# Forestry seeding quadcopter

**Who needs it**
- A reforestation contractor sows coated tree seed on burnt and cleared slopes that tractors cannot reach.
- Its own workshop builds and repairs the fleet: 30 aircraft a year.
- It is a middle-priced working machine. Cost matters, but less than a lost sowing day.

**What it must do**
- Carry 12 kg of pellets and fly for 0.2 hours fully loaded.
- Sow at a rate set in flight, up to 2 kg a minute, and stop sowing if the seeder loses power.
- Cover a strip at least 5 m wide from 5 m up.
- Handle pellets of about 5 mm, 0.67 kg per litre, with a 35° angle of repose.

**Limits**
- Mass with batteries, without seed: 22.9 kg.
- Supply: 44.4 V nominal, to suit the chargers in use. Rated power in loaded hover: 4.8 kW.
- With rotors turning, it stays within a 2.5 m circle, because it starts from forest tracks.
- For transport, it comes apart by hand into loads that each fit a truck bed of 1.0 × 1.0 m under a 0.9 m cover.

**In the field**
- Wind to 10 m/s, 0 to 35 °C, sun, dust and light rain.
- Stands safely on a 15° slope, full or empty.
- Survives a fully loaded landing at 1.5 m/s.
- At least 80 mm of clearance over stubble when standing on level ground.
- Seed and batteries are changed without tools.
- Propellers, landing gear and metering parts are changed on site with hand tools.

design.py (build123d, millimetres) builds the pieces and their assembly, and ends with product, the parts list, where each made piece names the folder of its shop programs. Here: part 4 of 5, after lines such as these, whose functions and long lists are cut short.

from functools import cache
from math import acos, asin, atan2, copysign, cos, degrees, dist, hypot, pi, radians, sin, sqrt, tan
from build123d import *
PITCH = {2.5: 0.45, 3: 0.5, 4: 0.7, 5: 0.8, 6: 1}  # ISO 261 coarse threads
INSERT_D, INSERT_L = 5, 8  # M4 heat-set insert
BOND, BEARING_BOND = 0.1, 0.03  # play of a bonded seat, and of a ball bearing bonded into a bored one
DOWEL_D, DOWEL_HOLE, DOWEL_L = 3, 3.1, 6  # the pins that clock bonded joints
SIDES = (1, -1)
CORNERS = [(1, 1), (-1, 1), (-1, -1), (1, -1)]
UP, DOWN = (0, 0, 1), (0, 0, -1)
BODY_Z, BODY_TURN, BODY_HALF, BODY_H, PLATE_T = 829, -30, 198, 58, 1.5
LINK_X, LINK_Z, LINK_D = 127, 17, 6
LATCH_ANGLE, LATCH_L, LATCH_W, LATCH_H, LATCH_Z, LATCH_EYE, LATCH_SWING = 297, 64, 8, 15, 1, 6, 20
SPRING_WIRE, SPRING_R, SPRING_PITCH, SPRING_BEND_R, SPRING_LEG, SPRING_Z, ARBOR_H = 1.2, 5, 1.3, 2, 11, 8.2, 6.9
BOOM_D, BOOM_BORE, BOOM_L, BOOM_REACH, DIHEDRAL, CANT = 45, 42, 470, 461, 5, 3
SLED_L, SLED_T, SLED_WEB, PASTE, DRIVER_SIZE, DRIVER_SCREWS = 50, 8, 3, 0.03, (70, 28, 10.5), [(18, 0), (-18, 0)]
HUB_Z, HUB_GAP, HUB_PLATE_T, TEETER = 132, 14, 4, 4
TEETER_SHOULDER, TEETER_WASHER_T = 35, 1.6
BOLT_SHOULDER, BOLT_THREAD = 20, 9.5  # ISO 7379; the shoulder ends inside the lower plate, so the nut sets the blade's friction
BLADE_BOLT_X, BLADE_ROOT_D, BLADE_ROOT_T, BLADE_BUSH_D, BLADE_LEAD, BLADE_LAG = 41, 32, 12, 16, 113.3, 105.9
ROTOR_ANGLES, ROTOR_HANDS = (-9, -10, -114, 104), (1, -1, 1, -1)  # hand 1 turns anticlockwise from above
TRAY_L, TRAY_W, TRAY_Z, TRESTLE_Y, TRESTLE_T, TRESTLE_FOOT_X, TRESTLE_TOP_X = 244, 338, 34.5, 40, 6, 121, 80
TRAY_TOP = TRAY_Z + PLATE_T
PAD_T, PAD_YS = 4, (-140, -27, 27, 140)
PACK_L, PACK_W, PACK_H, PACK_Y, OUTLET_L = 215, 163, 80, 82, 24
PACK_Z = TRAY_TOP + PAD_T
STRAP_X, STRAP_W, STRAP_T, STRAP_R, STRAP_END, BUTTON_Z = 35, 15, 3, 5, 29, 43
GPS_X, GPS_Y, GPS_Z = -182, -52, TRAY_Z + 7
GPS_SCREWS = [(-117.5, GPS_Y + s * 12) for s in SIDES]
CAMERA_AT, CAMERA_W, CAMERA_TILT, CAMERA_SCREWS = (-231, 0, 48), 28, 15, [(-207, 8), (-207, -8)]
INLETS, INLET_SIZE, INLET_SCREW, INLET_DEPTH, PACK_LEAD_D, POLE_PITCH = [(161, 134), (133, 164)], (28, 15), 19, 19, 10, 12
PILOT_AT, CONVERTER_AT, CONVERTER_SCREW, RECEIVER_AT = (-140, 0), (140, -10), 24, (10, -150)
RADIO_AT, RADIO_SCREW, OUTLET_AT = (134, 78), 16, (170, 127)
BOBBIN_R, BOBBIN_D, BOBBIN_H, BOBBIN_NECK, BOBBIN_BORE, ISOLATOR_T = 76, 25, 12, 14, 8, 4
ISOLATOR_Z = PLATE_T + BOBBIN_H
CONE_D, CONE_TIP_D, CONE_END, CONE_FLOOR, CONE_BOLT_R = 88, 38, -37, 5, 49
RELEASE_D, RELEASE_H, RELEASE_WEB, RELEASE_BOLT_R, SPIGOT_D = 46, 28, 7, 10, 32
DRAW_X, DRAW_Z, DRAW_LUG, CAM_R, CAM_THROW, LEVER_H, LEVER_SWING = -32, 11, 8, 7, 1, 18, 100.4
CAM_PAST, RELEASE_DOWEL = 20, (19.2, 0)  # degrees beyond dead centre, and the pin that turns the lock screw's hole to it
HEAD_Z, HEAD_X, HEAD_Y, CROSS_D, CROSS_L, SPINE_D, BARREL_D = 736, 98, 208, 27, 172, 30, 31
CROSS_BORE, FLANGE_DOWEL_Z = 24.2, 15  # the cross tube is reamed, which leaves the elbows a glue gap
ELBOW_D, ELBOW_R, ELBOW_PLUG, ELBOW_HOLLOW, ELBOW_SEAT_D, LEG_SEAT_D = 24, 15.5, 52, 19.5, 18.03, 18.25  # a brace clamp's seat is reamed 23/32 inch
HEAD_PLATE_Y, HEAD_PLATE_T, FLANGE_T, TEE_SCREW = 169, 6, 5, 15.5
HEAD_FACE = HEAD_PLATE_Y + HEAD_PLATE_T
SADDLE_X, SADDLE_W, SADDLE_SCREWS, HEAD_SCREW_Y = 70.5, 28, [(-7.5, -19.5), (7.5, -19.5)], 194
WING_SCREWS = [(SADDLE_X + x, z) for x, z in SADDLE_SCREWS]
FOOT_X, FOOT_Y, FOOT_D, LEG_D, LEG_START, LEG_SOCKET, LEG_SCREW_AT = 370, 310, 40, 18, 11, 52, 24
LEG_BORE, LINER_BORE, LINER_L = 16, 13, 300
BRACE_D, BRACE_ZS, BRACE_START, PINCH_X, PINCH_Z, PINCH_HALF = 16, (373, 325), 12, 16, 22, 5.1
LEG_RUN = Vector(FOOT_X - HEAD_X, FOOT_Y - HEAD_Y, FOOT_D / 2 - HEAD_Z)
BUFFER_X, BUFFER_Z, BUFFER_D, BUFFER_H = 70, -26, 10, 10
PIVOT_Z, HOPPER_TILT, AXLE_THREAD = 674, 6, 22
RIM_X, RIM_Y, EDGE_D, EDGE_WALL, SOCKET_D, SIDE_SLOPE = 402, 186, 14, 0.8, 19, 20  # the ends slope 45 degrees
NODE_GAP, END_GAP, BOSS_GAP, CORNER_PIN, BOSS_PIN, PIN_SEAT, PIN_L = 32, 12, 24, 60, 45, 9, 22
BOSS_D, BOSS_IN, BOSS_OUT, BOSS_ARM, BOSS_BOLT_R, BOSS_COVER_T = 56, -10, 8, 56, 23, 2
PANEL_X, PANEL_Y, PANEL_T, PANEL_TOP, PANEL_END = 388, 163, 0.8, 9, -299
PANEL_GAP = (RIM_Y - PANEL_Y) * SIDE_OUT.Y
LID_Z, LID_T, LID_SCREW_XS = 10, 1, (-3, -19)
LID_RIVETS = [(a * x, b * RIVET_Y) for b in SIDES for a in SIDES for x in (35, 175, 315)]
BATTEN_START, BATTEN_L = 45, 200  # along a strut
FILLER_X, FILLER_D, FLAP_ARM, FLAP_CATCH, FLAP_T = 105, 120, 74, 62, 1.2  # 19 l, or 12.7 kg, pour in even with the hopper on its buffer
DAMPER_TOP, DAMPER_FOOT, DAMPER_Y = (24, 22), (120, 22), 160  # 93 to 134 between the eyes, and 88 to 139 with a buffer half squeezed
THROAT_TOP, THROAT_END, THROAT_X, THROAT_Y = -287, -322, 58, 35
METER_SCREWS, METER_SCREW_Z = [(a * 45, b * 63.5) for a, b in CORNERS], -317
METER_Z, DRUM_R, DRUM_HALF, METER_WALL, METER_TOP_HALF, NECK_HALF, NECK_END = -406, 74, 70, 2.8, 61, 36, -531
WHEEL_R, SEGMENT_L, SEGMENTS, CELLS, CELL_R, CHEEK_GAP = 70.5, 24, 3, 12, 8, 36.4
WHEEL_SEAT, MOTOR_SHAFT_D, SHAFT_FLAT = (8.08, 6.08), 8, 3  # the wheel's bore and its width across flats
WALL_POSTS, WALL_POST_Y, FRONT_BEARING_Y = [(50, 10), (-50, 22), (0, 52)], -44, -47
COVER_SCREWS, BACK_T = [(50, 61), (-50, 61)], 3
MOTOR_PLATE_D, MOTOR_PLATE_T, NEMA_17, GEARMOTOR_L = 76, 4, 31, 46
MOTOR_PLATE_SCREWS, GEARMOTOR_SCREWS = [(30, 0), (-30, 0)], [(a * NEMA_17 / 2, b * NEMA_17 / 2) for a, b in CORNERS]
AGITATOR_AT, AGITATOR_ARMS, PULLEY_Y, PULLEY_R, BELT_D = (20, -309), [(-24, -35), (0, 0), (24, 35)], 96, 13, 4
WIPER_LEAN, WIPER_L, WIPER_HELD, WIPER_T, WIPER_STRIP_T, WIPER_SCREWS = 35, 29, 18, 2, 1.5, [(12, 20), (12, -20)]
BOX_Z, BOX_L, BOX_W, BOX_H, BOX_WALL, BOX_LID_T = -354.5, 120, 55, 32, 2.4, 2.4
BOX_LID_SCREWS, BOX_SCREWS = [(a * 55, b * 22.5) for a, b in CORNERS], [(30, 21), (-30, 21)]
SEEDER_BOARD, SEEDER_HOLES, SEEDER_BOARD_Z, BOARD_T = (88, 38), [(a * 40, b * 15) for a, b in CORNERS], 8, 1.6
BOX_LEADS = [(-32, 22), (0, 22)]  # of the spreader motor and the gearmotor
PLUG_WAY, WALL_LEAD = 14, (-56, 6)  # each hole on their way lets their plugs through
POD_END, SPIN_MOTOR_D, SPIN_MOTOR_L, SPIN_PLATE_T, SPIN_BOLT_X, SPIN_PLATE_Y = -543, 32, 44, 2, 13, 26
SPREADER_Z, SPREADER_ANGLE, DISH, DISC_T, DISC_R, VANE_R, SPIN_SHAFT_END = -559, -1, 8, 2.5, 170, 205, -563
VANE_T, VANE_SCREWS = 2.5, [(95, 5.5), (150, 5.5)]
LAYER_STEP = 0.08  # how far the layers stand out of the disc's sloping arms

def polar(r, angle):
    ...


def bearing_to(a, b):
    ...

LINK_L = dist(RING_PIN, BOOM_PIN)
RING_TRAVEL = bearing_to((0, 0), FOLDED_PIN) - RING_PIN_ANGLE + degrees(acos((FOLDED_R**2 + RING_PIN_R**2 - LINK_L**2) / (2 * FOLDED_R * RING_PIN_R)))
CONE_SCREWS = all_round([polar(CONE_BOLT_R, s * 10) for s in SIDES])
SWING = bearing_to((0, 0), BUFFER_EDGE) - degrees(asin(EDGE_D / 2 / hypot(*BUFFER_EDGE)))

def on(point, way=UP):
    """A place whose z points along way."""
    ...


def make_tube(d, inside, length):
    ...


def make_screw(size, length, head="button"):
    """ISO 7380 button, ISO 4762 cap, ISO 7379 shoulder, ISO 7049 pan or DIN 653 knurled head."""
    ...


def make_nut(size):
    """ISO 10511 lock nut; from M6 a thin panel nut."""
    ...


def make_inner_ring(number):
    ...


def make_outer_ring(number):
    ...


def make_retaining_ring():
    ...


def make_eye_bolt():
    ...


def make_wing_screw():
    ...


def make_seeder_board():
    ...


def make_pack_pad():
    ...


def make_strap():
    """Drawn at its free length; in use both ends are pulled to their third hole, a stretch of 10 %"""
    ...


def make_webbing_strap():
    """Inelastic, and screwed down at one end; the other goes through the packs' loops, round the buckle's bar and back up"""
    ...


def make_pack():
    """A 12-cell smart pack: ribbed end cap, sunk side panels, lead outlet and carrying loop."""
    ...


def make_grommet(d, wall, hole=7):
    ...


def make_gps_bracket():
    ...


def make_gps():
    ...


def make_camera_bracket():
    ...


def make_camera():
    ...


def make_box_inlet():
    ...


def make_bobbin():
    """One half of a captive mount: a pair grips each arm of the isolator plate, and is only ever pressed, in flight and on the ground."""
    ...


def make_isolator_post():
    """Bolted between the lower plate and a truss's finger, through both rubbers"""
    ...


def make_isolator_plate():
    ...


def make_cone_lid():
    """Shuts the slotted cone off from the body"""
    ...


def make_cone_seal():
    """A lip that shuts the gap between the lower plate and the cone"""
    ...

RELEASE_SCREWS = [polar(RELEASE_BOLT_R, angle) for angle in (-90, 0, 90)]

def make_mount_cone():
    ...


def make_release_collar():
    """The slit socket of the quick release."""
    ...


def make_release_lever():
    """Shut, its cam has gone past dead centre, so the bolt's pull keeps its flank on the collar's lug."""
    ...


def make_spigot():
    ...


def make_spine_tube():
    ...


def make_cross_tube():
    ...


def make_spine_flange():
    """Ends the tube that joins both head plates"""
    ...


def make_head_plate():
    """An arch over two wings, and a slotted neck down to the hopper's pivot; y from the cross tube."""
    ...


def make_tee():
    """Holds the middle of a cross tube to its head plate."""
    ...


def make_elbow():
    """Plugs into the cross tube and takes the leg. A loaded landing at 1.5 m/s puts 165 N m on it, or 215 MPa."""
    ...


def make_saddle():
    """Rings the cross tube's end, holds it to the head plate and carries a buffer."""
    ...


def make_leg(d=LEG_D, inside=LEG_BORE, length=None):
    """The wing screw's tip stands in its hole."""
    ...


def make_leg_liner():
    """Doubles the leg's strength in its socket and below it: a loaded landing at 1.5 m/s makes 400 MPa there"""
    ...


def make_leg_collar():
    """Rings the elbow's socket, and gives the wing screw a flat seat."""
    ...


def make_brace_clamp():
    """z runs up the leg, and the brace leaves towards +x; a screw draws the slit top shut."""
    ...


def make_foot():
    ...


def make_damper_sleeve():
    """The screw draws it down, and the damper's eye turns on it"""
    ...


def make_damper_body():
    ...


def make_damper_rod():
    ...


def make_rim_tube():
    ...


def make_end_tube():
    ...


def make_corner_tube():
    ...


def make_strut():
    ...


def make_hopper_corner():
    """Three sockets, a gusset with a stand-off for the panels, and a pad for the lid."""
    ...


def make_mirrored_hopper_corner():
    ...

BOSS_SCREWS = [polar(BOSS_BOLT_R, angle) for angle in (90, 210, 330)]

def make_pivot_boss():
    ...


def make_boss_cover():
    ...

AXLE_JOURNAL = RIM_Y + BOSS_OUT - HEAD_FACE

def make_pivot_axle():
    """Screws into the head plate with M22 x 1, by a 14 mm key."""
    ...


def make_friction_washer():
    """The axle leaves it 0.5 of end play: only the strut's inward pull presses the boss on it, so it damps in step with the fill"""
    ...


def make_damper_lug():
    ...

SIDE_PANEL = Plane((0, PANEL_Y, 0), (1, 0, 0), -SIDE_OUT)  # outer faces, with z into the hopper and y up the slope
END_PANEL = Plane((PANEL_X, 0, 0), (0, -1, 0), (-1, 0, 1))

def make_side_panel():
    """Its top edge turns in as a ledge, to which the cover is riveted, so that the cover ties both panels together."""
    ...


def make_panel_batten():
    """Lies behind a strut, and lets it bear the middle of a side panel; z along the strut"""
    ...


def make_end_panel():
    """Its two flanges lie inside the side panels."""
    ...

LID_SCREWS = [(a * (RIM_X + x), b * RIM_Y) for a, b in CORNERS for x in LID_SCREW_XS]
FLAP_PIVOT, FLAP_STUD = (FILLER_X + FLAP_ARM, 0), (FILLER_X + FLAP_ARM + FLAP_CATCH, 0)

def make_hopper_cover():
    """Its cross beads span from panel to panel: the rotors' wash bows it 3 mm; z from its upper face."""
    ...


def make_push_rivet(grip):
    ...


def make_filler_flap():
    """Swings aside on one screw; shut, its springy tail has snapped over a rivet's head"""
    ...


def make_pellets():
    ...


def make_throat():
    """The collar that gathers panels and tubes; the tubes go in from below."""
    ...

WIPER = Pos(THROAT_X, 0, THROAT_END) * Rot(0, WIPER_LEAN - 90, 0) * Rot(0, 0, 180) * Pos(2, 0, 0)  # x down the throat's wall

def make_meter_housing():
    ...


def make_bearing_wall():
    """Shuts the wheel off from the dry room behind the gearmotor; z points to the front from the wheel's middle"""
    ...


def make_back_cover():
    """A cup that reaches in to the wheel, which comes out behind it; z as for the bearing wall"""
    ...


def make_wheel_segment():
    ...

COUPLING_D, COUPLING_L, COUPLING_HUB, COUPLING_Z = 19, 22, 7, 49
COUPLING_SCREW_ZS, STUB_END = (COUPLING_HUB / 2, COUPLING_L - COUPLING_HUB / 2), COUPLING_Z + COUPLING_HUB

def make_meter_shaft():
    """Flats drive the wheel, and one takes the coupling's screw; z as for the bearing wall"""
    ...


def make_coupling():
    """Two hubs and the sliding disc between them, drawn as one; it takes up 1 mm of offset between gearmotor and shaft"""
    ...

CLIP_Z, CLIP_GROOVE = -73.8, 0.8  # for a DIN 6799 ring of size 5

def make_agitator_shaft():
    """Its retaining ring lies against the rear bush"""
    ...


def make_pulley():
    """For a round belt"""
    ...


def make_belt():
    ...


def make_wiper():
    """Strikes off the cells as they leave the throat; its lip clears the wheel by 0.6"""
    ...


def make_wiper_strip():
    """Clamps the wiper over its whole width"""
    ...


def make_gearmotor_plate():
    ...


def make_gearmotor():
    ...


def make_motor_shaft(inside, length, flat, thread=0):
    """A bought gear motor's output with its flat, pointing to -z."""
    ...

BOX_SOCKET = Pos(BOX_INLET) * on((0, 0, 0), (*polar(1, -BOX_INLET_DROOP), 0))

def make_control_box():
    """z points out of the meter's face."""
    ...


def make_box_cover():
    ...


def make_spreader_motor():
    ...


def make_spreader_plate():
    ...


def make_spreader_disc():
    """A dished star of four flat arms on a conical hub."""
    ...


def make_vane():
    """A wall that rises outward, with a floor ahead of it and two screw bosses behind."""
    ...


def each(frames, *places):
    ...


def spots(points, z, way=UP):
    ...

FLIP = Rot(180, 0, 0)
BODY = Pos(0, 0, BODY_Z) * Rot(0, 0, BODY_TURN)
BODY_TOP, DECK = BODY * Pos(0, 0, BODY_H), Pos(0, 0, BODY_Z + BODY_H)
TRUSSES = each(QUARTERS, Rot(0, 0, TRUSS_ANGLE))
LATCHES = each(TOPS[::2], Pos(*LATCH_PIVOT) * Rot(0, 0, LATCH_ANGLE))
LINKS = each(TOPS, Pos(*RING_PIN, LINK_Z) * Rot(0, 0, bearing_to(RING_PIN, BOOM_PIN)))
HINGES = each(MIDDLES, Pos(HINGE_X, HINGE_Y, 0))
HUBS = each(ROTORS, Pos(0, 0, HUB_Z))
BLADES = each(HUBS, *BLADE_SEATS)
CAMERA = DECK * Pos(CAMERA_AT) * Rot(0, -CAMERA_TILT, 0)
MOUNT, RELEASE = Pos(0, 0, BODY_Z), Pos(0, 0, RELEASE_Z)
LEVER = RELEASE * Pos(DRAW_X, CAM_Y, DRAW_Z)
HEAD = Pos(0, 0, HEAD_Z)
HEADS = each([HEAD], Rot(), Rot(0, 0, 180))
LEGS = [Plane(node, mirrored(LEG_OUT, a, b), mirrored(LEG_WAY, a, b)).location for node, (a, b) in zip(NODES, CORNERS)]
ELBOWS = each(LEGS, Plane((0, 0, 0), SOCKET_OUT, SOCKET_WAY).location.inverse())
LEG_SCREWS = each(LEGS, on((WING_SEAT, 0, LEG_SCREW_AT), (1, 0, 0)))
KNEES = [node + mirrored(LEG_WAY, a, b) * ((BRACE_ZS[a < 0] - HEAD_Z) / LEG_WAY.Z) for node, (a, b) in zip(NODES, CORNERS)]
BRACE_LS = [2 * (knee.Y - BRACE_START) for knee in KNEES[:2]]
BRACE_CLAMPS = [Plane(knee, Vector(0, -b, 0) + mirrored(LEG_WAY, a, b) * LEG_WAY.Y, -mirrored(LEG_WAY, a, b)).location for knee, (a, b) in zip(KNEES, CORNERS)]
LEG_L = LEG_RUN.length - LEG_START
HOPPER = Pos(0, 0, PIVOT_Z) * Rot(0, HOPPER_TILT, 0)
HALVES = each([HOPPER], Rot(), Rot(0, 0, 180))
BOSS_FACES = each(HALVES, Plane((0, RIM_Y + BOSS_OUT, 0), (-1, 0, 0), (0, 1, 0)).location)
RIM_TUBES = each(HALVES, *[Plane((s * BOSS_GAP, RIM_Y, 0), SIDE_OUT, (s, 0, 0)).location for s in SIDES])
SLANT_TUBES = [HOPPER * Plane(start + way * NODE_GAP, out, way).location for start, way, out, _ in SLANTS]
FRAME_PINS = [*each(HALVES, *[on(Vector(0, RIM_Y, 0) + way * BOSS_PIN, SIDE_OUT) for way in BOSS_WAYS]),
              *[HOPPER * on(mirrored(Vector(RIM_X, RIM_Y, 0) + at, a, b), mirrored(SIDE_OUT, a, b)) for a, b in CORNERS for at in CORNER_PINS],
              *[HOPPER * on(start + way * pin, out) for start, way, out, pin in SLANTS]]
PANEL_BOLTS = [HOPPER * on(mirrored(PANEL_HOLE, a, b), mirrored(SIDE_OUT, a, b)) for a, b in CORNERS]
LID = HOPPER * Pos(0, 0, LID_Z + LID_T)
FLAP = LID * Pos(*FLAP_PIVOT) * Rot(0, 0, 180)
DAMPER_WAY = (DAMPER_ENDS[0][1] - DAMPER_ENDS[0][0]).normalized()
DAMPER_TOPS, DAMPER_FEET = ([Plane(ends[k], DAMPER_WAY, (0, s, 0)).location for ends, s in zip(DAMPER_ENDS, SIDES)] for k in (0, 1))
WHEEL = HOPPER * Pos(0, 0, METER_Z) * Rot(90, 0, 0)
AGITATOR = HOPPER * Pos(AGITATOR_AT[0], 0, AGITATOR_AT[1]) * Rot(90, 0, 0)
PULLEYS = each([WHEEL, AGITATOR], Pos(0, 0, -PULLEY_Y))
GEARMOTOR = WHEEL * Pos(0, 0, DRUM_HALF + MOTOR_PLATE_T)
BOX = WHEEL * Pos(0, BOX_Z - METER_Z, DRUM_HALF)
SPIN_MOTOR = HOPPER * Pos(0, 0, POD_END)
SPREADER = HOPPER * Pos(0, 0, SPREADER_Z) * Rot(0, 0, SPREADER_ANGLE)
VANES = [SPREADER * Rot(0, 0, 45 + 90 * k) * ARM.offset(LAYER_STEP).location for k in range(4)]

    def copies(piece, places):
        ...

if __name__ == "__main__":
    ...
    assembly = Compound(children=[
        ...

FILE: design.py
        *copies(make_pack_pad(), [DECK * Pos(0, y, TRAY_TOP) for y in PAD_YS]),  # Pack pad
        *copies(make_pack(), [DECK * Pos(0, -s * PACK_Y, PACK_Z) for s in SIDES]),  # Battery pack
        DECK * make_webbing_strap(),  # Webbing strap-1
        *copies(make_strap(), [DECK * Pos(s * STRAP_X, 0, 0) for s in SIDES]),  # Strap
        DECK * make_gps_bracket(),  # GPS bracket-1
        *copies(make_tube(4, 3, -4), each([DECK], *spots(GPS_SCREWS, TRAY_Z))),  # GPS insert
        *copies(make_screw(3, 6), each([DECK], *spots(GPS_SCREWS, TRAY_TOP))),  # GPS screw
        DECK * Pos(GPS_X, GPS_Y, GPS_Z) * make_gps(),  # GPS receiver-1
        DECK * make_camera_bracket(),  # Camera bracket-1
        *copies(make_screw(2.9, 9.5, "pan"), each([DECK], *spots(CAMERA_SCREWS, -PLATE_T, DOWN))),  # Bracket screw
        CAMERA * make_camera(),  # Camera-1
        *copies(make_screw(2.5, 8, "cap"), [CAMERA * on((0, s * (CAMERA_W / 2 + 3), 0), (0, s, 0)) for s in SIDES]),  # Camera screw

        *copies(make_bobbin(), each(TRUSSES, on((BOBBIN_R, 0, ISOLATOR_Z), DOWN), Pos(BOBBIN_R, 0, ISOLATOR_Z + ISOLATOR_T))),  # Isolator
        *copies(make_isolator_post(), each(TRUSSES, Pos(BOBBIN_R, 0, PLATE_T))),  # Isolator post
        *copies(make_screw(4, 40), each(TRUSSES, on((BOBBIN_R, 0, 0), DOWN))),  # Isolator bolt
        TRUSSES[0] * Pos(0, 0, ISOLATOR_Z) * make_isolator_plate(),  # Isolator plate-1
        BODY * Pos(0, 0, ISOLATOR_Z + ISOLATOR_T) * make_cone_lid(),  # Cone lid-1
        BODY * Pos(0, 0, PLATE_T) * make_cone_seal(),  # Cone seal-1
        MOUNT * make_mount_cone(),  # Mount cone-1
        *copies(make_screw(4, 10), each(TRUSSES[:1], *spots(CONE_SCREWS, ISOLATOR_Z + ISOLATOR_T))),  # Cone screw
        RELEASE * make_release_collar(),  # Release collar-1
        *copies(make_screw(4, 12, "cap"), each([MOUNT], *spots(RELEASE_SCREWS, CONE_END + CONE_FLOOR))),  # Release screw
        LEVER * make_release_lever(),  # Release lever-1
        LEVER * Pos(0, 0, -LEVER_H / 2) * make_tube(5, 0, LEVER_H),  # Lever pin-1
        LEVER * make_eye_bolt(),  # Eye bolt-1
        RELEASE * on((DRAW_X, DRAW_LUG, DRAW_Z), (0, 1, 0)) * make_nut(5),  # Eye bolt nut-1
        RELEASE * on((0, RELEASE_D / 2, DRAW_Z), (0, 1, 0)) * make_screw(5, 16, "knurled"),  # Lock screw-1

        HEAD * make_spigot(),  # Spigot-1
        RELEASE * Pos(*RELEASE_DOWEL, -DOWEL_L) * make_tube(DOWEL_D, 0, 10),  # Release dowel-1
        HEAD * make_spine_tube(),  # Spine tube-1
        HEAD * on((-22.5, 0, 0), (1, 0, 0)) * make_tube(DOWEL_D, 0, 45),  # Spigot dowel-1
        *copies(make_tube(DOWEL_D, 0, DOWEL_L), each(HEADS, on((SPINE_D / 2 + 2, HEAD_PLATE_Y - FLANGE_DOWEL_Z, 0), (-1, 0, 0)))),  # Flange dowel
        *copies(make_spine_flange(), each(HEADS, Pos(0, HEAD_PLATE_Y, 0) * Rot(90, 0, 0))),  # Spine flange
        *copies(make_head_plate(), [HEAD * Pos(0, y, 0) * Rot(90, 0, 0) for y in (HEAD_FACE, -HEAD_PLATE_Y)]),  # Head plate
        *copies(make_tee(), each(HEADS, Pos(0, HEAD_Y, 0))),  # Tee
        *copies(make_screw(4, 30, "cap"), each(HEADS, *[on((a * TEE_SCREW, HEAD_SCREW_Y, b * TEE_SCREW), (0, 1, 0)) for a, b in CORNERS])),  # Tee screw
        *copies(make_cross_tube(), each(HEADS, Pos(0, HEAD_Y, 0))),  # Cross tube
        *copies(make_elbow(), ELBOWS),  # Elbow
        *copies(make_tube(DOWEL_D, 0, 30), each(ELBOWS, on((SADDLE_X - HEAD_X, -15, 0), (0, 1, 0)))),  # Elbow dowel
        *copies(make_saddle(), each(HEADS, *[Pos(s * SADDLE_X, HEAD_Y, 0) for s in SIDES])),  # Saddle
        *copies(make_screw(4, 25), each(HEADS, *[on((s * x, HEAD_SCREW_Y, z), (0, 1, 0)) for s in SIDES for x, z in WING_SCREWS])),  # Saddle screw
        *copies(make_tube(BUFFER_D, 0, BUFFER_H), each([HEAD], *spots([(a * BUFFER_X, b * RIM_Y) for a, b in CORNERS], BUFFER_Z, DOWN))),  # Buffer
        *copies(make_leg(), each(LEGS, Pos(0, 0, LEG_START))),  # Leg
        *copies(make_leg_liner(), each(LEGS, Pos(0, 0, LEG_START))),  # Leg liner
        *copies(make_leg_collar(), each(LEGS, Pos(0, 0, LEG_SCREW_AT))),  # Leg collar
        *copies(make_wing_screw(), LEG_SCREWS),  # Wing screw
        *copies(make_brace_clamp(), BRACE_CLAMPS),  # Brace clamp
        *copies(make_screw(3, 16, "cap"), each(BRACE_CLAMPS, on((PINCH_X, PINCH_HALF, PINCH_Z), (0, 1, 0)))),  # Brace screw
        *copies(make_nut(3), each(BRACE_CLAMPS, on((PINCH_X, -PINCH_HALF, PINCH_Z), (0, -1, 0)))),  # Brace nut
        on(KNEES[0], (0, -1, 0)) * Pos(0, 0, BRACE_START) * make_tube(BRACE_D, BRACE_D - 2, BRACE_LS[0]),  # Upper brace-1
        on(KNEES[1], (0, -1, 0)) * Pos(0, 0, BRACE_START) * make_tube(BRACE_D, BRACE_D - 2, BRACE_LS[1]),  # Lower brace-1
        *copies(make_foot(), each(LEGS, Pos(0, 0, LEG_RUN.length) * FLIP)),  # Foot

        *copies(make_pivot_boss(), each(HALVES, Pos(0, RIM_Y, 0))),  # Pivot boss
        *copies(make_outer_ring("6805"), each(BOSS_FACES, FLIP)),  # Pivot bearing outer
        *copies(make_inner_ring("6805"), each(BOSS_FACES, FLIP)),  # Pivot bearing inner
        *copies(make_pivot_axle(), each(BOSS_FACES, Pos(0, 0, -AXLE_JOURNAL))),  # Pivot axle
        *copies(make_friction_washer(), each(BOSS_FACES, Pos(0, 0, -AXLE_JOURNAL))),  # Friction washer
        *copies(make_boss_cover(), BOSS_FACES),  # Boss cover
        *copies(make_screw(2.9, 9.5, "pan"), each(BOSS_FACES, *spots(BOSS_SCREWS, BOSS_COVER_T))),  # Boss screw
        *copies(make_rim_tube(), RIM_TUBES),  # Rim tube
        *copies(make_end_tube(), each(HALVES, on((RIM_X, END_GAP - RIM_Y, 0), (0, 1, 0)))),  # End tube
        *copies(make_corner_tube(), SLANT_TUBES[:4]),  # Corner tube
        *copies(make_strut(), SLANT_TUBES[4:]),  # Strut
        *copies(make_hopper_corner(), each(HALVES, Pos(RIM_X, RIM_Y, 0))),  # Hopper corner
        *copies(make_mirrored_hopper_corner(), each(HALVES, Pos(-RIM_X, RIM_Y, 0))),  # Mirrored hopper corner
        *copies(make_screw(2.9, PIN_L, "pan"), each(FRAME_PINS, Pos(0, 0, PIN_SEAT))),  # Frame screw
        HOPPER * make_throat(),  # Throat-1
        *copies(make_panel_batten(), each(SLANT_TUBES[4:], Pos(0, 0, BATTEN_START))),  # Panel batten
        *copies(make_side_panel(), each(HALVES, SIDE_PANEL.location)),  # Side panel
        *copies(make_end_panel(), each(HALVES, END_PANEL.location)),  # End panel
        *copies(make_screw(3, 35), each(PANEL_BOLTS, Pos(0, 0, PANEL_GAP + 4))),  # Panel screw
        *copies(make_tube(7, 3.2, 0.5), each(PANEL_BOLTS, Pos(0, 0, -2 * PANEL_T) * FLIP)),  # Panel washer
        *copies(make_nut(3), each(PANEL_BOLTS, Pos(0, 0, -2 * PANEL_T - 0.5) * FLIP)),  # Panel nut
        LID * make_hopper_cover(),  # Hopper cover-1
        *copies(make_push_rivet(LID_T + PANEL_T), each([LID], *spots(LID_RIVETS, 0))),  # Cover rivet
        LID * Pos(*FLAP_STUD) * make_push_rivet(LID_T),  # Flap catch-1
        *copies(make_screw(2.9, 9.5, "pan"), each([LID], *spots(LID_SCREWS, 0))),  # Cover screw
        FLAP * make_filler_flap(),  # Filler flap-1
        FLAP * Pos(0, 0, FLAP_T) * make_tube(9, 4.3, 0.8),  # Flap washer-1
        FLAP * Pos(0, 0, FLAP_T + 0.8) * make_screw(4, 8),  # Flap screw-1
        FLAP * on((0, 0, -LID_T), DOWN) * make_nut(4),  # Flap nut-1
        HOPPER * make_pellets(),  # Seed pellets-1
        *copies(make_damper_lug(), [half * Pos(s * DAMPER_FOOT[0], RIM_Y, 0) for half, s in zip(HALVES, SIDES)]),  # Damper lug
        *copies(make_damper_body(), DAMPER_TOPS),  # Damper body
        *copies(make_damper_rod(), DAMPER_FEET),  # Damper rod
        *copies(make_damper_sleeve(), each(DAMPER_FEET + DAMPER_TOPS, Pos(0, 0, -3.1))),  # Damper sleeve
        *copies(make_screw(3, 18), each(DAMPER_TOPS, on((0, 0, -3.1), DOWN))),  # Damper top screw
        *copies(make_screw(2.9, 22, "pan"), each(DAMPER_FEET, on((0, 0, -3.1), DOWN))),  # Damper foot screw

        HOPPER * make_meter_housing(),  # Meter housing-1
        *copies(make_tube(INSERT_D, 4, -INSERT_L), each([HOPPER], *spots(METER_SCREWS, THROAT_END)) + each([WHEEL], *spots(COVER_SCREWS, -DRUM_HALF, DOWN))),  # Meter insert
        *copies(make_screw(4, 12, "cap"), each([HOPPER], *spots(METER_SCREWS, METER_SCREW_Z))),  # Meter screw
        WHEEL * make_bearing_wall(),  # Bearing wall-1
        *copies(make_screw(2.9, 9.5, "pan"), each([WHEEL], *spots(WALL_POSTS, -WALL_POST_Y - 2.4, DOWN))),  # Wall screw
        WHEEL * make_back_cover(),  # Back cover-1
        *copies(make_screw(4, 10, "knurled"), each([WHEEL], *spots(COVER_SCREWS, -DRUM_HALF - BACK_T, DOWN))),  # Thumb screw
        *copies(make_outer_ring("608"), [WHEEL * Pos(0, 0, -FRONT_BEARING_Y) * FLIP, WHEEL * Pos(0, 0, -DRUM_HALF - BACK_T)]),  # Meter bearing outer
        *copies(make_inner_ring("608"), [WHEEL * Pos(0, 0, -FRONT_BEARING_Y) * FLIP, WHEEL * Pos(0, 0, -DRUM_HALF - BACK_T)]),  # Meter bearing inner
        WHEEL * make_meter_shaft(),  # Meter shaft-1
        WHEEL * Pos(0, 0, COUPLING_Z) * make_coupling(),  # Coupling-1
        *copies(make_tube(4, 0, -6), [WHEEL * on((0, SHAFT_FLAT + 6, COUPLING_Z + z), (0, 1, 0)) for z in COUPLING_SCREW_ZS]),  # Coupling screw
        *copies(make_wheel_segment(), [WHEEL * Pos(0, 0, SEGMENT_L * (1 - k)) for k in range(SEGMENTS)]),  # Wheel segment
        *copies(make_pulley(), PULLEYS),  # Pulley
        *copies(make_tube(3, 0, -5), each(PULLEYS, on((0, 7.99, -8), (0, 1, 0)))),  # Pulley screw
        PULLEYS[0] * Rot(0, 0, bearing_to((0, METER_Z), AGITATOR_AT)) * make_belt(),  # Belt-1
        AGITATOR * make_agitator_shaft(),  # Agitator shaft-1
        *copies(make_tube(8, 6.06, 8), [AGITATOR * Pos(0, 0, z) for z in (52, -82)]),  # Agitator bush
        AGITATOR * Pos(0, 0, CLIP_Z) * Rot(0, 0, -90) * make_retaining_ring(),  # Retaining ring-1
        *copies(make_tube(2.5, 0, 40), [AGITATOR * on((*polar(-20, 90 + angle), z), (*polar(1, 90 + angle), 0)) for z, angle in AGITATOR_ARMS]),  # Agitator arm
        HOPPER * WIPER * make_wiper(),  # Wiper-1
        HOPPER * WIPER * Pos(0, 0, WIPER_T) * make_wiper_strip(),  # Wiper strip-1
        *copies(make_screw(2.9, 9.5, "pan"), each([HOPPER * WIPER], *spots(WIPER_SCREWS, WIPER_T + WIPER_STRIP_T))),  # Wiper screw
        WHEEL * Pos(0, 0, DRUM_HALF) * make_gearmotor_plate(),  # Gearmotor plate-1
        *copies(make_screw(3, 8), each([WHEEL], *spots(MOTOR_PLATE_SCREWS, DRUM_HALF - METER_WALL, DOWN))),  # Gearmotor plate screw
        GEARMOTOR * make_gearmotor(),  # Gearmotor-1
        GEARMOTOR * make_motor_shaft(13.9, 10, 7),  # Gearmotor shaft-1
        *copies(make_screw(3, 50, "cap"), each([GEARMOTOR], *spots(GEARMOTOR_SCREWS, GEARMOTOR_L))),  # Gearmotor screw
        BOX * make_control_box(),  # Control box-1
        *copies(make_grommet(4, BOX_WALL, PLUG_WAY), [BOX * on((x, -BOX_W / 2, z), (0, 1, 0)) for x, z in BOX_LEADS]),  # Box grommet
        WHEEL * Pos(*WALL_LEAD, DRUM_HALF - METER_WALL) * make_grommet(4, METER_WALL, PLUG_WAY),  # Wall grommet-1
        *copies(make_screw(2.9, 9.5, "pan"), each([BOX], *spots(BOX_SCREWS, BOX_WALL))),  # Box screw
        BOX * Pos(0, 0, SEEDER_BOARD_Z) * make_seeder_board(),  # Seeder board-1
        *copies(make_screw(2.2, 6.5, "pan"), each([BOX], *spots(SEEDER_HOLES, SEEDER_BOARD_Z + BOARD_T))),  # Seeder board screw
        BOX * BOX_SOCKET * make_box_inlet(),  # Box socket-1
        BOX * Pos(0, 0, BOX_H) * make_box_cover(),  # Box cover-1
        *copies(make_screw(2.9, 9.5, "pan"), each([BOX], *spots(BOX_LID_SCREWS, BOX_H + BOX_LID_T))),  # Box cover screw
        SPIN_MOTOR * make_spreader_motor(),  # Spreader motor-1
        SPIN_MOTOR * Rot(0, 0, SPREADER_ANGLE) * make_motor_shaft(19.9, POD_END - SPIN_SHAFT_END, 16, 4),  # Spreader motor shaft-1
        SPIN_MOTOR * Pos(0, 0, -SPIN_PLATE_T) * make_spreader_plate(),  # Spreader plate-1
        *copies(make_screw(3, 8), each([SPIN_MOTOR], *spots([(s * SPIN_BOLT_X, 0) for s in SIDES], -SPIN_PLATE_T, DOWN))),  # Spreader motor screw
        *copies(make_screw(2.9, 9.5, "pan"), each([SPIN_MOTOR], *spots([(0, s * SPIN_PLATE_Y) for s in SIDES], -SPIN_PLATE_T, DOWN))),  # Spreader plate screw
        SPREADER * make_spreader_disc(),  # Spreader disc-1
        HOPPER * on((0, 0, SPIN_SHAFT_END - 3), DOWN) * make_screw(4, 10),  # Disc screw-1
        *copies(make_vane(), VANES),  # Vane
        *copies(make_screw(2.9, 9.5, "pan"), each(VANES, *spots(VANE_SCREWS, -DISC_T - 2 * LAYER_STEP, DOWN))),  # Vane screw
    ])

    # ------------------------------------------------------------ the product

    def of(name, *numbers):
        return [f"{name}-{n}" for n in numbers]

    def every(name, count):
        return of(name, *range(1, count + 1))

    def nth(k, **counts):
        """The copies that belong to the k-th of several like groups."""
        return [f"{name.replace('_', ' ')}-{k * count + n + 1}" for name, count in counts.items() for n in range(count)]

    def point(frame, x=0, y=0, z=0):
        return list((frame * Pos(x, y, z)).position)

    def way(frame, x=0, y=0, z=1):
        return list(((frame * Pos(x, y, z)).position - frame.position).normalized())

    def made(material, finish, *names):
        return {name: {"folder": name.lower().replace(" ", "_"), "material": material, "finish": finish} for name in names}

    def standard(size, *names, finish="stainless steel"):
        return {name: {"bought": size, "finish": finish} for name in names}

    def unit(name, grams, material="ABS", finish="black plastic", **more):
        return {"bought": name, "grams": grams, "material": material, "finish": finish, **more}

    def carbon(d, inside, length, more=""):
        kind = f"tube {d} x {inside}" if inside else f"rod {d}"
        return unit(f"carbon fibre {kind}, cut to {length:.0f}{more}", round(pi / 4 * (d**2 - inside**2) * length * 1.55e-3), "carbon fibre", "#23272c plastic")

    def thread(d, start, end, male=False, pitch=None):
        return {"male": male, "d": d, "pitch": pitch or PITCH[d], "from": list(start), "to": list(end)}

    def sockets(d, points, depth):
        return [thread(d, (x, y, 0), (x, y, depth)) for x, y in points]

    def shoulder_screw(length, grams):
        return unit(f"shoulder screw ISO 7379 6 x {length}, M5, class 12.9, zinc flake", grams, "alloy steel 42CrMo4", "zinc steel",
                    threads=[thread(5, (0, 0, -length), (0, 0, -length - BOLT_THREAD), True)])

    ANODISED, BLACK, DARK = "black anodised", "#22262b plastic", "blackened steel"
    LIFT_MOTOR = "frameless brushless outrunner motor 94 x 18, 24N28P, 115 rpm/V, 60 V 100 A, 130 A peak"
    GEARMOTOR_UNIT = "brushless gear motor NEMA 17, 24 V 20 W, 51:1, with driver and Hall encoder"
    SPIN_UNIT = "sealed brushless gear motor 32 x 44, 24 V 40 W, 5:1, with driver"
    DAMPER_UNIT = "oil damper 12 mm, 85 to 141 between its eyes"
    pieces = {
        **made("aluminium 7075-T6", ANODISED, "Lower plate", "Upper plate", "Tray", "Isolator plate", "Head plate", "Lower hub plate", "Upper hub plate",
               "Hub cheek", "Mast", "Pivot axle", "Root bush", "Elbow"),
        **made("aluminium 6061-T6", ANODISED, "Hinge block", "Corner wall", "Body truss", "Board pillar", "Fold ring", "Link eye", "Boom root", "Link collar",
               "Motor mount", "Controller sled", "Motor base", "Motor bell", "Hub cap", "Trestle", "Tray girder", "Mount cone", "Release collar",
               "Release lever", "Spigot", "Spine flange", "Boss cover", "Rim tube", "End tube", "Corner tube", "Strut", "Pulley", "Gearmotor plate",
               "Spreader plate", "Tray bar", "Isolator post", "Spring arbor"),
        **made("aluminium 6061-T6", "#e0305a anodised", "Latch"),
        **made("stainless steel 303", "stainless steel", "Rotor shaft", "Strap stud", "Damper sleeve", "Meter shaft", "Agitator shaft"),
        **made("stainless steel 420", "stainless steel", "Hinge pin", "Latch post", "Ring post", "Boom post"),
        **made("stainless steel 304", "stainless steel", "Wiper strip"),
        **made("stainless steel 301", "stainless steel", "Latch spring"),
        **made("acetal (POM)", BLACK, "Guide washer", "Ring guide", "Root washer", "Friction washer", "Wheel segment"),
        **made("ASA", BLACK, "Side cover", "Port cover", "Pod cap", "GPS bracket", "Camera bracket", "Tee", "Saddle", "Brace clamp",
               "Pivot boss", "Hopper corner", "Mirrored hopper corner", "Throat", "Damper lug", "Meter housing", "Bearing wall", "Back cover",
               "Control box", "Box cover", "Spreader disc", "Vane", "Lead guide", "Leg collar", "Panel batten"),
        **made("PA6-GF30", "#2c333b plastic", "Propeller blade", "Clockwise propeller blade"),
        **made("resin", "clear #7fe0f0", "Lens"),
        **made("PC", "clear", "Side panel", "End panel"),
        **made("PC", BLACK, "Cone lid"),
        **made("PP", BLACK, "Hatch"),
        **made("PP", "#e4e8e2 plastic", "Hopper cover", "Filler flap"),
        **made("silicone", "#8fa9c4 plastic", "Strap"),
        **made("rubber EPDM", "black rubber", "Teeter bumper", "Wiper", "Cone seal"),
        **made("foam", "black foam", "Pack pad", "Hatch gasket"),
        **made("FR4", "green plastic", "Power board", "Seeder board"),
        **made("FR4", "white plastic", "Lamp board"),
        **standard("ISO7380 M3x6", "Pack socket screw", "GPS screw"),
        **standard("ISO7380 M3x6", "Side cover screw", finish=DARK),
        **standard("ISO7380 M3x8", "Pillar screw", "Power board screw", "Converter screw", "Radio screw", "Trestle screw", "Tray screw", "Girder screw",
                   "Bar screw", "Gearmotor plate screw", "Spreader motor screw", finish=DARK),
        **standard("ISO7380 M4x10", "Disc screw", "Pod screw"),
        **standard("ISO7380 M3x8", "Controller screw"),
        **standard("ISO7380 M3x18", "Damper top screw"),
        **standard("ISO7380 M3x22", "Hub screw"),
        **standard("ISO7380 M3x35", "Panel screw"),
        **standard("ISO7380 M4x8", "Flap screw", "Webbing screw"),
        **standard("ISO7380 M4x10", "Lower screw", "Upper screw", "Hatch screw", "Cone screw", finish=DARK),
        **standard("ISO7380 M4x12", "Mast screw"),
        **standard("ISO7380 M4x16", "Guide screw", finish=DARK),
        **standard("ISO7380 M4x18", "Boom post screw", finish=DARK),
        **standard("ISO7380 M4x22", "Latch screw"),
        **standard("ISO7380 M4x25", "Ring post screw", "Saddle screw"),
        **standard("ISO7380 M5x10", "Hinge screw", finish=DARK),
        **standard("ISO7380 M4x40", "Isolator bolt", finish=DARK),
        **standard("ISO7380 M5x8", "Terminal screw"),
        **standard("ISO4762 M2.5x8", "Camera screw"),
        **standard("ISO4762 M3x8", "Pod cap screw", finish=DARK),
        **standard("ISO4762 M3x12", "Collar screw", finish=DARK),
        **standard("ISO4762 M3x16", "Clamp screw", "Brace screw", finish=DARK),
        **standard("ISO4762 M3x50", "Gearmotor screw"),
        **standard("ISO4762 M4x8", "Stop screw", finish=DARK),
        **standard("ISO4762 M4x12", "Hub cap screw", "Release screw", "Meter screw", finish=DARK),
        **standard("ISO4762 M4x12", "Base screw"),
        **standard("ISO4762 M4x30", "Tee screw"),
        **standard("ISO4026 M3x5", "Pulley screw"),
        **standard("ISO4026 M4x6", "Coupling screw"),
        **standard("TAPPING 2.2x6.5", "Lamp screw", "Seeder board screw"),
        **standard("TAPPING 2.9x9.5", "Port screw", "Cover screw", "Vane screw", finish=DARK),
        **standard("TAPPING 2.9x9.5", "Bracket screw", "Boss screw", "Wall screw", "Wiper screw", "Box screw", "Box cover screw", "Spreader plate screw"),
        **standard("TAPPING 2.9x22", "Frame screw", "Damper foot screw"),
        **standard("ISO10511 M3", "Panel nut", "Brace nut"),
        **standard("ISO10511 M4", "Deck nut", "Flap nut"),
        **standard("ISO7040 M5", "Root nut", "Teeter nut", "Eye bolt nut"),
        **standard("ISO4035 M6", "Antenna nut"),
        **standard("ISO7089 M3", "Panel washer"),
        **standard("ISO7089 M4", "Webbing washer"),
        **standard("NYLON M4", "Flap washer", finish="white plastic"),
        **standard("DIN6799 5", "Retaining ring"),
        **standard("ISO2338 2.5x40", "Agitator arm"),
        **standard("ISO2338 5x18", "Lever pin"),
        **standard("ISO2338 3x6", "Cant dowel", "Flange dowel"),
        **standard("ISO2338 3x10", "Release dowel"),
        **standard("ISO2338 3x30", "Elbow dowel"),
        **standard("ISO2338 3x45", "Spigot dowel"),
        **standard("INSERT M3x4", "GPS insert", finish="brass"),
        **standard("INSERT M4x8", "Meter insert", finish="brass"),
        **standard("BEARING 6001", "Rotor bearing outer", "Rotor bearing inner"),
        **standard("BEARING 608", "Meter bearing outer", "Meter bearing inner"),
        **standard("BEARING 6805", "Pivot bearing outer", "Pivot bearing inner"),
        "Hinge washer": unit("wide washer DIN 9021 5.3 x 15", 1.4, "stainless steel 304", "stainless steel"),
        "Shaft ring": unit("retaining ring DIN 471 12 x 1", 0.5, "steel", DARK),
        "Teeter washer": unit("wide washer DIN 9021 6.4 x 18", 2.8, "stainless steel 304", "stainless steel"),
        "Wave spring": unit("wave spring washer 12.3 x 16.5 x 0.4, 2.5 high", 0.3, "stainless steel 301", "stainless steel", flexible=True),
        "Root bolt": shoulder_screw(BOLT_SHOULDER, 8),

        "Teeter pin": shoulder_screw(TEETER_SHOULDER, 11),
        "Eye bolt": unit("eye bolt DIN 444 M5 x 32", 8, "stainless steel 304", "stainless steel", threads=[thread(5, (0, 16, 0), (0, 32, 0), True)]),
        "Wing screw": unit("wing screw M3 x 10, with nylon locking patch", 3, "stainless steel 304", "stainless steel", threads=[thread(3, (0, 0, 0), (0, 0, -10), True)]),
        "Thumb screw": unit("knurled screw DIN 653 M4 x 10, with nylon locking patch", 6, "stainless steel 304", "stainless steel", threads=[thread(4, (0, 0, 0), (0, 0, -10), True)]),
        "Damper body": unit(DAMPER_UNIT, 14, "aluminium", "black paint"),
        "Damper rod": unit(DAMPER_UNIT, 5, "stainless steel 304", DARK),
        "Lock screw": unit("knurled screw DIN 653 M5 x 16, with nylon locking patch", 12, "stainless steel 304", DARK, threads=[thread(5, (0, 0, 0), (0, 0, -16), True)]),
        "Socket nut": unit("panel nut M12 x 1", 3, "brass", "nickel", threads=[thread(12, (0, 0, 0), (0, 0, 3), pitch=1)]),
        "Hinge bush": unit("flanged polymer plain bearing 10 x 12 x 10", 0.7, "acetal (POM)", "grey plastic"),
        "Teeter bush": unit("flanged polymer plain bearing 6 x 8 x 8", 0.3, "acetal (POM)", "#d8d4c8 plastic"),
        "Agitator bush": unit("sintered bronze bush 6 x 8 x 8", 1.2, "sintered bronze", "brass"),
        "Boom": carbon(BOOM_D, BOOM_BORE, BOOM_L, ", drilled and slotted"),
        "Link rod": carbon(LINK_D, 0, 273),
        "Spine tube": carbon(SPINE_D, SPINE_D - 4, 2 * HEAD_PLATE_Y - 4, " and drilled"),
        "Cross tube": carbon(CROSS_D, ELBOW_D, CROSS_L, f", reamed to {CROSS_BORE} and drilled"),
        "Leg": carbon(LEG_D, LEG_BORE, LEG_L, ", ground to h8 and drilled"),
        "Leg liner": carbon(LEG_BORE, LINER_BORE, LINER_L, f", ground to {LEG_BORE - BOND} and drilled"),
        "Upper brace": carbon(BRACE_D, BRACE_D - 2, BRACE_LS[0]),
        "Lower brace": carbon(BRACE_D, BRACE_D - 2, BRACE_LS[1]),
        "Sleeve": unit("adhesive-backed self-fusing rubber tape 45 wide, 130 C", 11, "rubber EPDM", "black rubber"),
        "Phase socket": unit("keyed three-pole bullet socket for 10 mm2, 100 A, 150 A peak", 6, "PA6"),
        "Phase plug": unit("keyed three-pole bullet plug for 10 mm2, 100 A, 150 A peak", 8, "PA6"),
        "Hinge grommet": unit("slit three-hole rubber cable grommet 20", 3, "rubber EPDM", "black rubber"),
        "Deck grommet": unit("rubber cable grommet 3 x 7", 0.3, "rubber EPDM", "black rubber"),
        **dict.fromkeys(["Box grommet", "Wall grommet"], unit("slit rubber cable grommet 4 x 14", 1.1, "rubber EPDM", "black rubber")),
        **dict.fromkeys(["Cover rivet", "Flap catch"], unit("nylon push rivet 4 mm", 0.1, "PA6", "white plastic")),
        "Coupling": unit("Oldham coupling 19 x 22, both bores 8", 12, "aluminium", "aluminium",
                         threads=[thread(4, (0, COUPLING_D / 2, z), (0, MOTOR_SHAFT_D / 2, z)) for z in COUPLING_SCREW_ZS]),
        "Terminal nut": unit("knurled broaching nut M5 for circuit boards, tinned", 1.4, "brass", "nickel", threads=[thread(5, (0, 0, -1.5), (0, 0, 3))]),
        "Pack lug": unit("tinned copper ring lug M5 for 25 mm2", 7, "copper", "nickel"),
        "Arm lug": unit("tinned copper ring lug M5 for 10 mm2", 2.5, "copper", "nickel"),
        "Foot": unit("rubber ball foot 40 for 18 tube", 36, "rubber EPDM", "#5c5f63 plastic"),
        "Buffer": unit("self-adhesive rubber buffer 10 x 10", 1, "rubber EPDM", "black rubber"),
        "Belt": unit("endless round polyurethane belt 4 x 255", 4, "TPU", "black rubber"),  # stretched 10 % onto its 280 mm run, it slips at 0.5 N m
        "Isolator": unit("half of a two-piece captive rubber mount 25 x 13, bore 8, 60 Shore A", 7, "rubber NR", "black rubber"),
        "Stator": unit(LIFT_MOTOR, 370, "copper", "copper"),
        "Magnet ring": unit(LIFT_MOTOR, 140, "steel", "nickel"),
        "Motor controller": unit("sensorless motor controller (ESC) 80 V 130 A with 100 V transistors, CAN, 5 V lamp output, potted on a heat plate", 60, "aluminium", "aluminium",
                                 threads=sockets(3, DRIVER_SCREWS, 8)),
        "Battery pack": unit("lithium-polymer battery 12S 44.4 V 14 Ah 15C, in a hard case with protection board and thermistor", 3950, "PC", "#33393f plastic"),
        "Webbing strap": unit("UV-stabilised polypropylene webbing 15 x 2, cut to 520", 10, "PP", "#8fa9c4 plastic", flexible=True),
        "Buckle": unit("cam buckle for 15 webbing, with screw plate", 5, "acetal (POM)", BLACK),
        "Pack socket": unit("anti-spark panel socket with angled cups for 25 mm2, two 8 mm poles, 80 V 200 A, 300 A peak", 24, "PA6", threads=sockets(3, [(s * INLET_SCREW, 0) for s in SIDES], 4)),
        "Pack plug": unit("keyed anti-spark plug for 25 mm2, two 8 mm poles, 80 V 200 A, 300 A peak", 18, "PA6"),
        "Autopilot": unit("flight controller module with inertial sensors and barometer, on a carrier board with 85 V input and 5 V outputs, 5 W", 115),
        "Autopilot pad": unit("self-adhesive damping foam pad 44 x 94 x 3", 3, "foam", "black foam"),
        "Receiver": unit("2.4 GHz air unit: control receiver and digital video transmitter, 12 Mbit/s, 5 V 4 W", 55),
        "Converter": unit("fused DC-DC converter, 36 to 75 V in, 24 V 100 W out", 85, "aluminium", "aluminium",
                          threads=sockets(3, [(s * CONVERTER_SCREW, s * CONVERTER_SCREW) for s in SIDES], 8)),
        "Radio": unit("868 MHz telemetry radio with dipole, 5 V 2 W", 40, threads=sockets(3, [(0, s * RADIO_SCREW) for s in SIDES], 8)),
        "GPS receiver": unit("GNSS receiver with compass, 5 V 0.6 W", 49),
        "Camera": unit("pilot's camera 28 mm with sun hood, 5 V 1 W", 22, threads=[thread(2.5, (0, s * CAMERA_W / 2, 0), (0, s * 7, 0)) for s in SIDES]),
        "Antenna": unit("2.4 GHz rod antenna with bulkhead stud", 18, threads=[thread(6, (0, 0, 0), (0, 0, -8), True)]),
        "Payload socket": unit("push-pull panel socket with M12 x 1 bush, 4 poles, 5 A", 16, "PA6", threads=[thread(12, (0, 0, 0), (0, 0, -8), True, 1)]),
        "Box socket": unit("push-pull potted socket, 4 poles, 5 A", 5, "PA6"),
        "Seeder plug": unit("keyed push-pull cable plug 12 mm, 4 poles, 5 A", 6, "PA6", "#f08a3c plastic"),
        "Gearmotor": unit(GEARMOTOR_UNIT, 270, "aluminium", "black paint"),
        "Gearmotor shaft": unit(GEARMOTOR_UNIT, 12, "stainless steel 304", "stainless steel"),
        "Spreader motor": unit(SPIN_UNIT, 135, "aluminium", "black paint", threads=sockets(3, [(s * SPIN_BOLT_X, 0) for s in SIDES], 7)),
        "Spreader motor shaft": unit(SPIN_UNIT, 14, "stainless steel 304", "stainless steel",
                                     threads=[thread(4, (0, 0, SPIN_SHAFT_END - POD_END), (0, 0, SPIN_SHAFT_END - POD_END + 8))]),
        "Seed pellets": unit("coated seed pellets, three quarters of a fill", 9000, "cork", "#5d574a paint", prop=True),
    }
    pieces["Filler flap"]["flexible"] = True
    pieces["Pivot axle"] |= {"finish": "aluminium", "threads": [thread(AXLE_THREAD, (0, 0, -1.6), (0, 0, -7), True, 1)]}
    pieces["Release collar"]["threads"] = [thread(5, (0, RELEASE_D / 2, DRAW_Z), (0, SPIGOT_D / 2, DRAW_Z)),
                                           *[thread(4, (x, y, RELEASE_H), (x, y, RELEASE_H - RELEASE_WEB - 1)) for x, y in RELEASE_SCREWS]]
    pieces["Head plate"]["threads"] = [thread(AXLE_THREAD, (0, PIVOT_Z - HEAD_Z, 0), (0, PIVOT_Z - HEAD_Z, HEAD_PLATE_T), pitch=1)]

    # Bodies, joints and drives

    def hinge(name, parent, child, frame, **more):
        return {"name": name, "type": "hinge", "on": parent, "moves": child, "at": point(frame), "axis": way(frame), **more}

    unlatched = {"latch 1": LATCH_SWING - 5, "latch 2": LATCH_SWING - 5}
    stowed = {}  # each hub stands across its boom, with both blades lying back along it
    for k, (angle, hand) in enumerate(zip(ROTOR_ANGLES, ROTOR_HANDS)):
        stowed |= {f"rotor {k + 1}": 105 - angle, f"blade {2 * k + 1}": 90, f"blade {2 * k + 2}": -90}

    bodies = {
        "airframe": ["Lower plate-1"],
        "ring": nth(0, Fold_ring=1, Ring_post=4, Ring_post_screw=4),
        "lever": nth(0, Release_lever=1, Lever_pin=1),
        "hopper": nth(0, Pivot_boss=2, Pivot_bearing_outer=2, Boss_cover=2, Boss_screw=6, Rim_tube=4, End_tube=2, Corner_tube=4, Strut=2, Hopper_corner=2,
                      Mirrored_hopper_corner=2, Frame_screw=20, Throat=1, Side_panel=2, End_panel=2, Panel_screw=4, Panel_nut=4, Hopper_cover=1, Cover_screw=8,
                      Flap_washer=1, Flap_screw=1, Flap_nut=1, Seed_pellets=1, Damper_lug=2, Damper_sleeve=2, Damper_foot_screw=2, Meter_housing=1, Meter_insert=6,
                      Meter_screw=4, Bearing_wall=1, Wall_screw=3, Back_cover=1, Thumb_screw=2, Meter_bearing_outer=2, Agitator_bush=2, Belt=1, Wiper=1,
                      Wiper_screw=2, Gearmotor_plate=1, Gearmotor_plate_screw=2, Gearmotor=1, Gearmotor_screw=4, Control_box=1, Box_screw=2, Seeder_board=1,
                      Seeder_board_screw=4, Box_socket=1, Box_cover=1, Box_cover_screw=4, Spreader_motor=1, Spreader_plate=1, Spreader_motor_screw=2,
                      Spreader_plate_screw=2, Panel_washer=4, Wiper_strip=1, Box_grommet=2, Wall_grommet=1, Panel_batten=2, Cover_rivet=12,
                      Flap_catch=1) + ["Seeder plug-2"],
        "flap": ["Filler flap-1"],
        "cell wheel": nth(0, Meter_shaft=1, Gearmotor_shaft=1, Coupling=1, Coupling_screw=2, Meter_bearing_inner=2, Wheel_segment=SEGMENTS, Pulley=1, Pulley_screw=1),
        "agitator": nth(0, Agitator_shaft=1, Agitator_arm=3, Retaining_ring=1) + nth(1, Pulley=1, Pulley_screw=1),
        "spreader": nth(0, Spreader_motor_shaft=1, Spreader_disc=1, Disc_screw=1, Vane=4, Vane_screw=8),
    }
    joints = [
        hinge("fold", "airframe", "ring", BODY_TOP, range=[0, RING_TRAVEL], after=unlatched | stowed, holds_by=["Latch-1", "Fold ring-1"]),  # both latches hold
        hinge("release", "airframe", "lever", LEVER, range=[0, LEVER_SWING], holds_by=["Release lever-1", "Release collar-1"]),
        hinge("swing", "airframe", "hopper", on((0, 0, PIVOT_Z), (0, 1, 0)), range=[-SWING - HOPPER_TILT, SWING - HOPPER_TILT], holds_by="load", posed=True),
        hinge("filler", "hopper", "flap", FLAP, holds_by=["Flap washer-1", "Filler flap-1"]),
        hinge("meter", "hopper", "cell wheel", WHEEL * FLIP),  # forwards, the full cells pass under the wiper
        hinge("agitator", "hopper", "agitator", AGITATOR * FLIP),
        hinge("spreader", "hopper", "spreader", SPREADER),
    ]
    stops = [{"joint": "fold", "at": at, "between": ["Fold ring-1", "Ring guide-1"]} for at in (0, RING_TRAVEL)]
    drives = [{"joint": "meter", "by": ["Gearmotor-1", "Gearmotor shaft-1"], "rated": 2.5, "peak": 4, "speed": 360},
              {"joint": "spreader", "by": ["Spreader motor-1", "Spreader motor shaft-1"], "rated": 0.3, "peak": 0.5, "speed": 7200}]  # air and pellets take 0.27 N m at 800 rpm
    loops, springs = [], []
    for n in (1, 2):
        bodies |= {f"latch {n}": [f"Latch-{n}"], f"damper {n}": [f"Damper body-{n}"], f"damper rod {n}": [f"Damper rod-{n}"]}
        joints += [hinge(f"latch {n}", "airframe", f"latch {n}", LATCHES[n - 1], range=[0, LATCH_SWING]),
                   hinge(f"damper {n}", "airframe", f"damper {n}", DAMPER_TOPS[n - 1]),
                   {"name": f"stroke {n}", "type": "slide", "on": f"damper {n}", "moves": f"damper rod {n}", "at": point(DAMPER_TOPS[n - 1]), "axis": list(DAMPER_WAY)}]
        loops.append({"between": [f"damper rod {n}", "hopper"], "at": point(DAMPER_FEET[n - 1]), "axis": [0, 1, 0]})
        springs.append({"copy": f"Latch spring-{n}", "from": ["airframe", point(LATCHES[n - 1], 0, SPRING_LEG, -1)],
                        "to": [f"latch {n}", point(LATCHES[n - 1], 0, -SPRING_LEG, LATCH_Z + 1)]})
        stops.append({"joint": f"latch {n}", "at": LATCH_SWING, "between": [f"Latch-{n}", f"Stop screw-{n}"]})
    for k, hand in enumerate(ROTOR_HANDS):
        n = k + 1
        bodies |= {
            f"link {n}": nth(k, Link_eye=2, Link_rod=1),
            f"boom {n}": nth(k, Boom_root=1, Hinge_bush=2, Boom=1, Link_collar=1, Collar_screw=1, Boom_post=1, Boom_post_screw=1, Sleeve=1, Lead_guide=1,
                             Cant_dowel=1, Phase_socket=1, Phase_plug=1,
                             Motor_mount=1, Clamp_screw=3, Pod_screw=2, Controller_sled=1, Motor_controller=1, Controller_screw=2, Pod_cap=1, Lamp_board=1,
                             Lamp_screw=2, Lens=1, Pod_cap_screw=2, Motor_base=1, Base_screw=4, Stator=1, Rotor_bearing_outer=2),
            f"rotor {n}": nth(k, Rotor_shaft=1, Rotor_bearing_inner=2, Wave_spring=1, Motor_bell=1, Magnet_ring=1, Shaft_ring=1,
                              Mast=1, Mast_screw=4, Teeter_pin=1, Teeter_washer=2, Teeter_nut=1, Teeter_bumper=1, Hub_cap=1, Hub_cap_screw=1),
            f"hub {n}": nth(k, Lower_hub_plate=1, Upper_hub_plate=1, Hub_cheek=2, Teeter_bush=2, Hub_screw=4, Root_washer=4, Root_bolt=2, Root_nut=2),
        }
        joints += [hinge(f"link {n}", "ring", f"link {n}", LINKS[k]),
                   hinge(f"boom {n}", "airframe", f"boom {n}", HINGES[k]),
                   hinge(f"rotor {n}", f"boom {n}", f"rotor {n}", HUBS[k]),
                   hinge(f"teeter {n}", f"rotor {n}", f"hub {n}", HUBS[k] * Rot(90, 0, 0), range=[-TEETER, TEETER], holds_by=nth(k, Teeter_bumper=1, Upper_hub_plate=1))]
        for j, blade in enumerate(nth(k // 2, **{"Propeller_blade" if hand > 0 else "Clockwise_propeller_blade": 2})):
            m = 2 * k + j + 1
            bodies[f"blade {m}"] = [blade, f"Root bush-{m}"]
            joints.append(hinge(f"blade {m}", f"hub {n}", f"blade {m}", BLADES[m - 1], range=sorted([hand * BLADE_LEAD, -hand * BLADE_LAG]), holds_by=[f"Root washer-{2 * m}", blade]))
        loops.append({"between": [f"link {n}", f"boom {n}"], "at": point(LINKS[k], LINK_L), "axis": list(UP)})
        stops += [{"joint": f"teeter {n}", "at": s * TEETER, "between": nth(k, Lower_hub_plate=1, Mast=1)} for s in SIDES]
        drives.append({"joint": f"rotor {n}", "by": nth(k, Stator=1, Magnet_ring=1), "rated": 8, "peak": 10.5, "speed": 24000})  # 0.083 N m an ampere

    # Joins

    def joined(how, firsts, seconds):
        """Pairs two lists off; the shorter one's copies each take their share of the longer."""
        count = max(len(firsts), len(seconds))
        return [[firsts[i * len(firsts) // count], seconds[i * len(seconds) // count], how] for i in range(count)]

    corners = ["Hopper corner-1", "Mirrored hopper corner-1", "Hopper corner-2", "Mirrored hopper corner-2"]
    # Each screw in a metal thread that has no lock nut or patch goes in with thread locker, which no join names
    joins = [
        *joined("glue", ["Autopilot pad-1", "Receiver-1", "Cone seal-1"], ["Lower plate-1"]),
        *joined("glue", ["Hatch gasket-1", "Cone lid-1"], ["Upper plate-1", "Isolator plate-1"]),
        *joined("press", every("Terminal nut", 12), ["Power board-1"]),
        *joined("press", every("Hinge grommet", 4), every("Hinge block", 4)),
        *joined("snap", every("Deck grommet", 2), ["Upper plate-1"]),
        ["Autopilot-1", "Autopilot pad-1", "glue"],
        ["GPS receiver-1", "GPS bracket-1", "glue"],
        *joined("glue", every("Pack pad", 4), ["Tray-1"]),
        *joined("press", every("Strap stud", 4), every("Tray girder", 2)),
        *joined("tie", of("Strap", 1, 2, 2, 1), every("Strap stud", 4)),  # buttoned on
        *joined("tie", ["Strap-2"], every("Battery pack", 2)),  # both straps lie stretched over both packs
        ["Webbing strap-1", "Buckle-1", "tie"],  # pulled tight by hand, and held by the cam
        *joined("press", every("Pack plug", 2), every("Pack socket", 2)),  # plugged in by hand, and held by the sprung contacts
        *joined("press", every("Seeder plug", 2), ["Payload socket-1", "Box socket-1"]),  # plugged in and latched
        *joined("glue", every("Link rod", 4), every("Link eye", 8)),
        *joined("press", every("Hinge bush", 8), every("Boom root", 4)),
        *[pair for name in ("Boom root", "Cant dowel", "Phase socket", "Lead guide", "Sleeve") for pair in joined("glue", every(name, 4), every("Boom", 4))],
        *joined("press", every("Phase plug", 4), every("Phase socket", 4)),  # plugged in by hand, and held by the sprung contacts
        *joined("clamp", every("Link collar", 4), every("Boom", 4)),
        *joined("clamp", every("Motor mount", 4), every("Boom", 4)),
        *joined("glue", every("Lens", 4), every("Pod cap", 4)),
        *joined("glue", every("Stator", 4), every("Motor base", 4)),
        *joined("glue", every("Magnet ring", 4), every("Motor bell", 4)),
        *joined("press", every("Rotor bearing outer", 8), every("Motor base", 4)),
        *joined("press", every("Rotor shaft", 4), every("Motor bell", 4)),
        *joined("snap", every("Shaft ring", 4), every("Rotor shaft", 4)),
        *[[*bodies[f"blade {m}"], "overmould"] for m in range(1, 9)],
        *joined("press", every("Teeter bush", 8), every("Hub cheek", 8)),
        ["Lever pin-1", "Release lever-1", "press"],
        ["Release collar-1", "Spigot-1", "clamp"],
        ["Release dowel-1", "Spigot-1", "press"],
        *joined("glue", nth(0, Spigot=1, Spigot_dowel=1, Spine_flange=2, Flange_dowel=2), ["Spine tube-1"]),
        *joined("glue", every("Tee", 2), every("Cross tube", 2)),
        *joined("glue", every("Elbow", 4), every("Cross tube", 2)),
        *joined("glue", every("Saddle", 4), every("Cross tube", 2)),
        *joined("glue", every("Elbow dowel", 4), every("Elbow", 4)),
        *joined("glue", every("Leg collar", 4), every("Elbow", 4)),
        *joined("glue", every("Leg liner", 4), every("Leg", 4)),
        *joined("glue", every("Buffer", 4), every("Saddle", 4)),
        *joined("clamp", every("Brace clamp", 4), every("Leg", 4)),
        *joined("glue", of("Brace clamp", 1, 4, 2, 3), ["Upper brace-1", "Lower brace-1"]),
        *joined("press", every("Foot", 4), every("Leg", 4)),
        *joined("glue", every("Pivot bearing outer", 2), every("Pivot boss", 2)),
        *joined("glue", of("End tube", 1, 2, 2, 1), corners),
        *joined("glue", every("Damper lug", 2), of("Rim tube", 1, 4)),
        *joined("glue", every("Side panel", 2) + every("End panel", 2), ["Throat-1"]),
        *joined("glue", of("Side panel", 1, 2, 1, 2), every("End panel", 2)),
        *[pair for name in ("Strut", "Side panel") for pair in joined("glue", every("Panel batten", 2), every(name, 2))],
        *joined("snap", every("Cover rivet", 12), every("Side panel", 2)),
        *joined("snap", [*every("Cover rivet", 12), "Flap catch-1"], ["Hopper cover-1"]),
        ["Wall grommet-1", "Meter housing-1", "snap"],
        *joined("press", every("GPS insert", 2), ["GPS bracket-1"]),  # knurled and melted in
        *joined("press", every("Meter insert", 6), ["Meter housing-1"]),  # knurled and melted in
        *joined("glue", every("Meter bearing outer", 2), ["Bearing wall-1", "Back cover-1"]),
        *joined("glue", every("Agitator bush", 2), ["Throat-1"]),
        *joined("press", every("Agitator arm", 3), ["Agitator shaft-1"]),
        ["Retaining ring-1", "Agitator shaft-1", "snap"],
        ["Box socket-1", "Control box-1", "glue"],
        *joined("snap", every("Box grommet", 2), ["Control box-1"]),
    ]
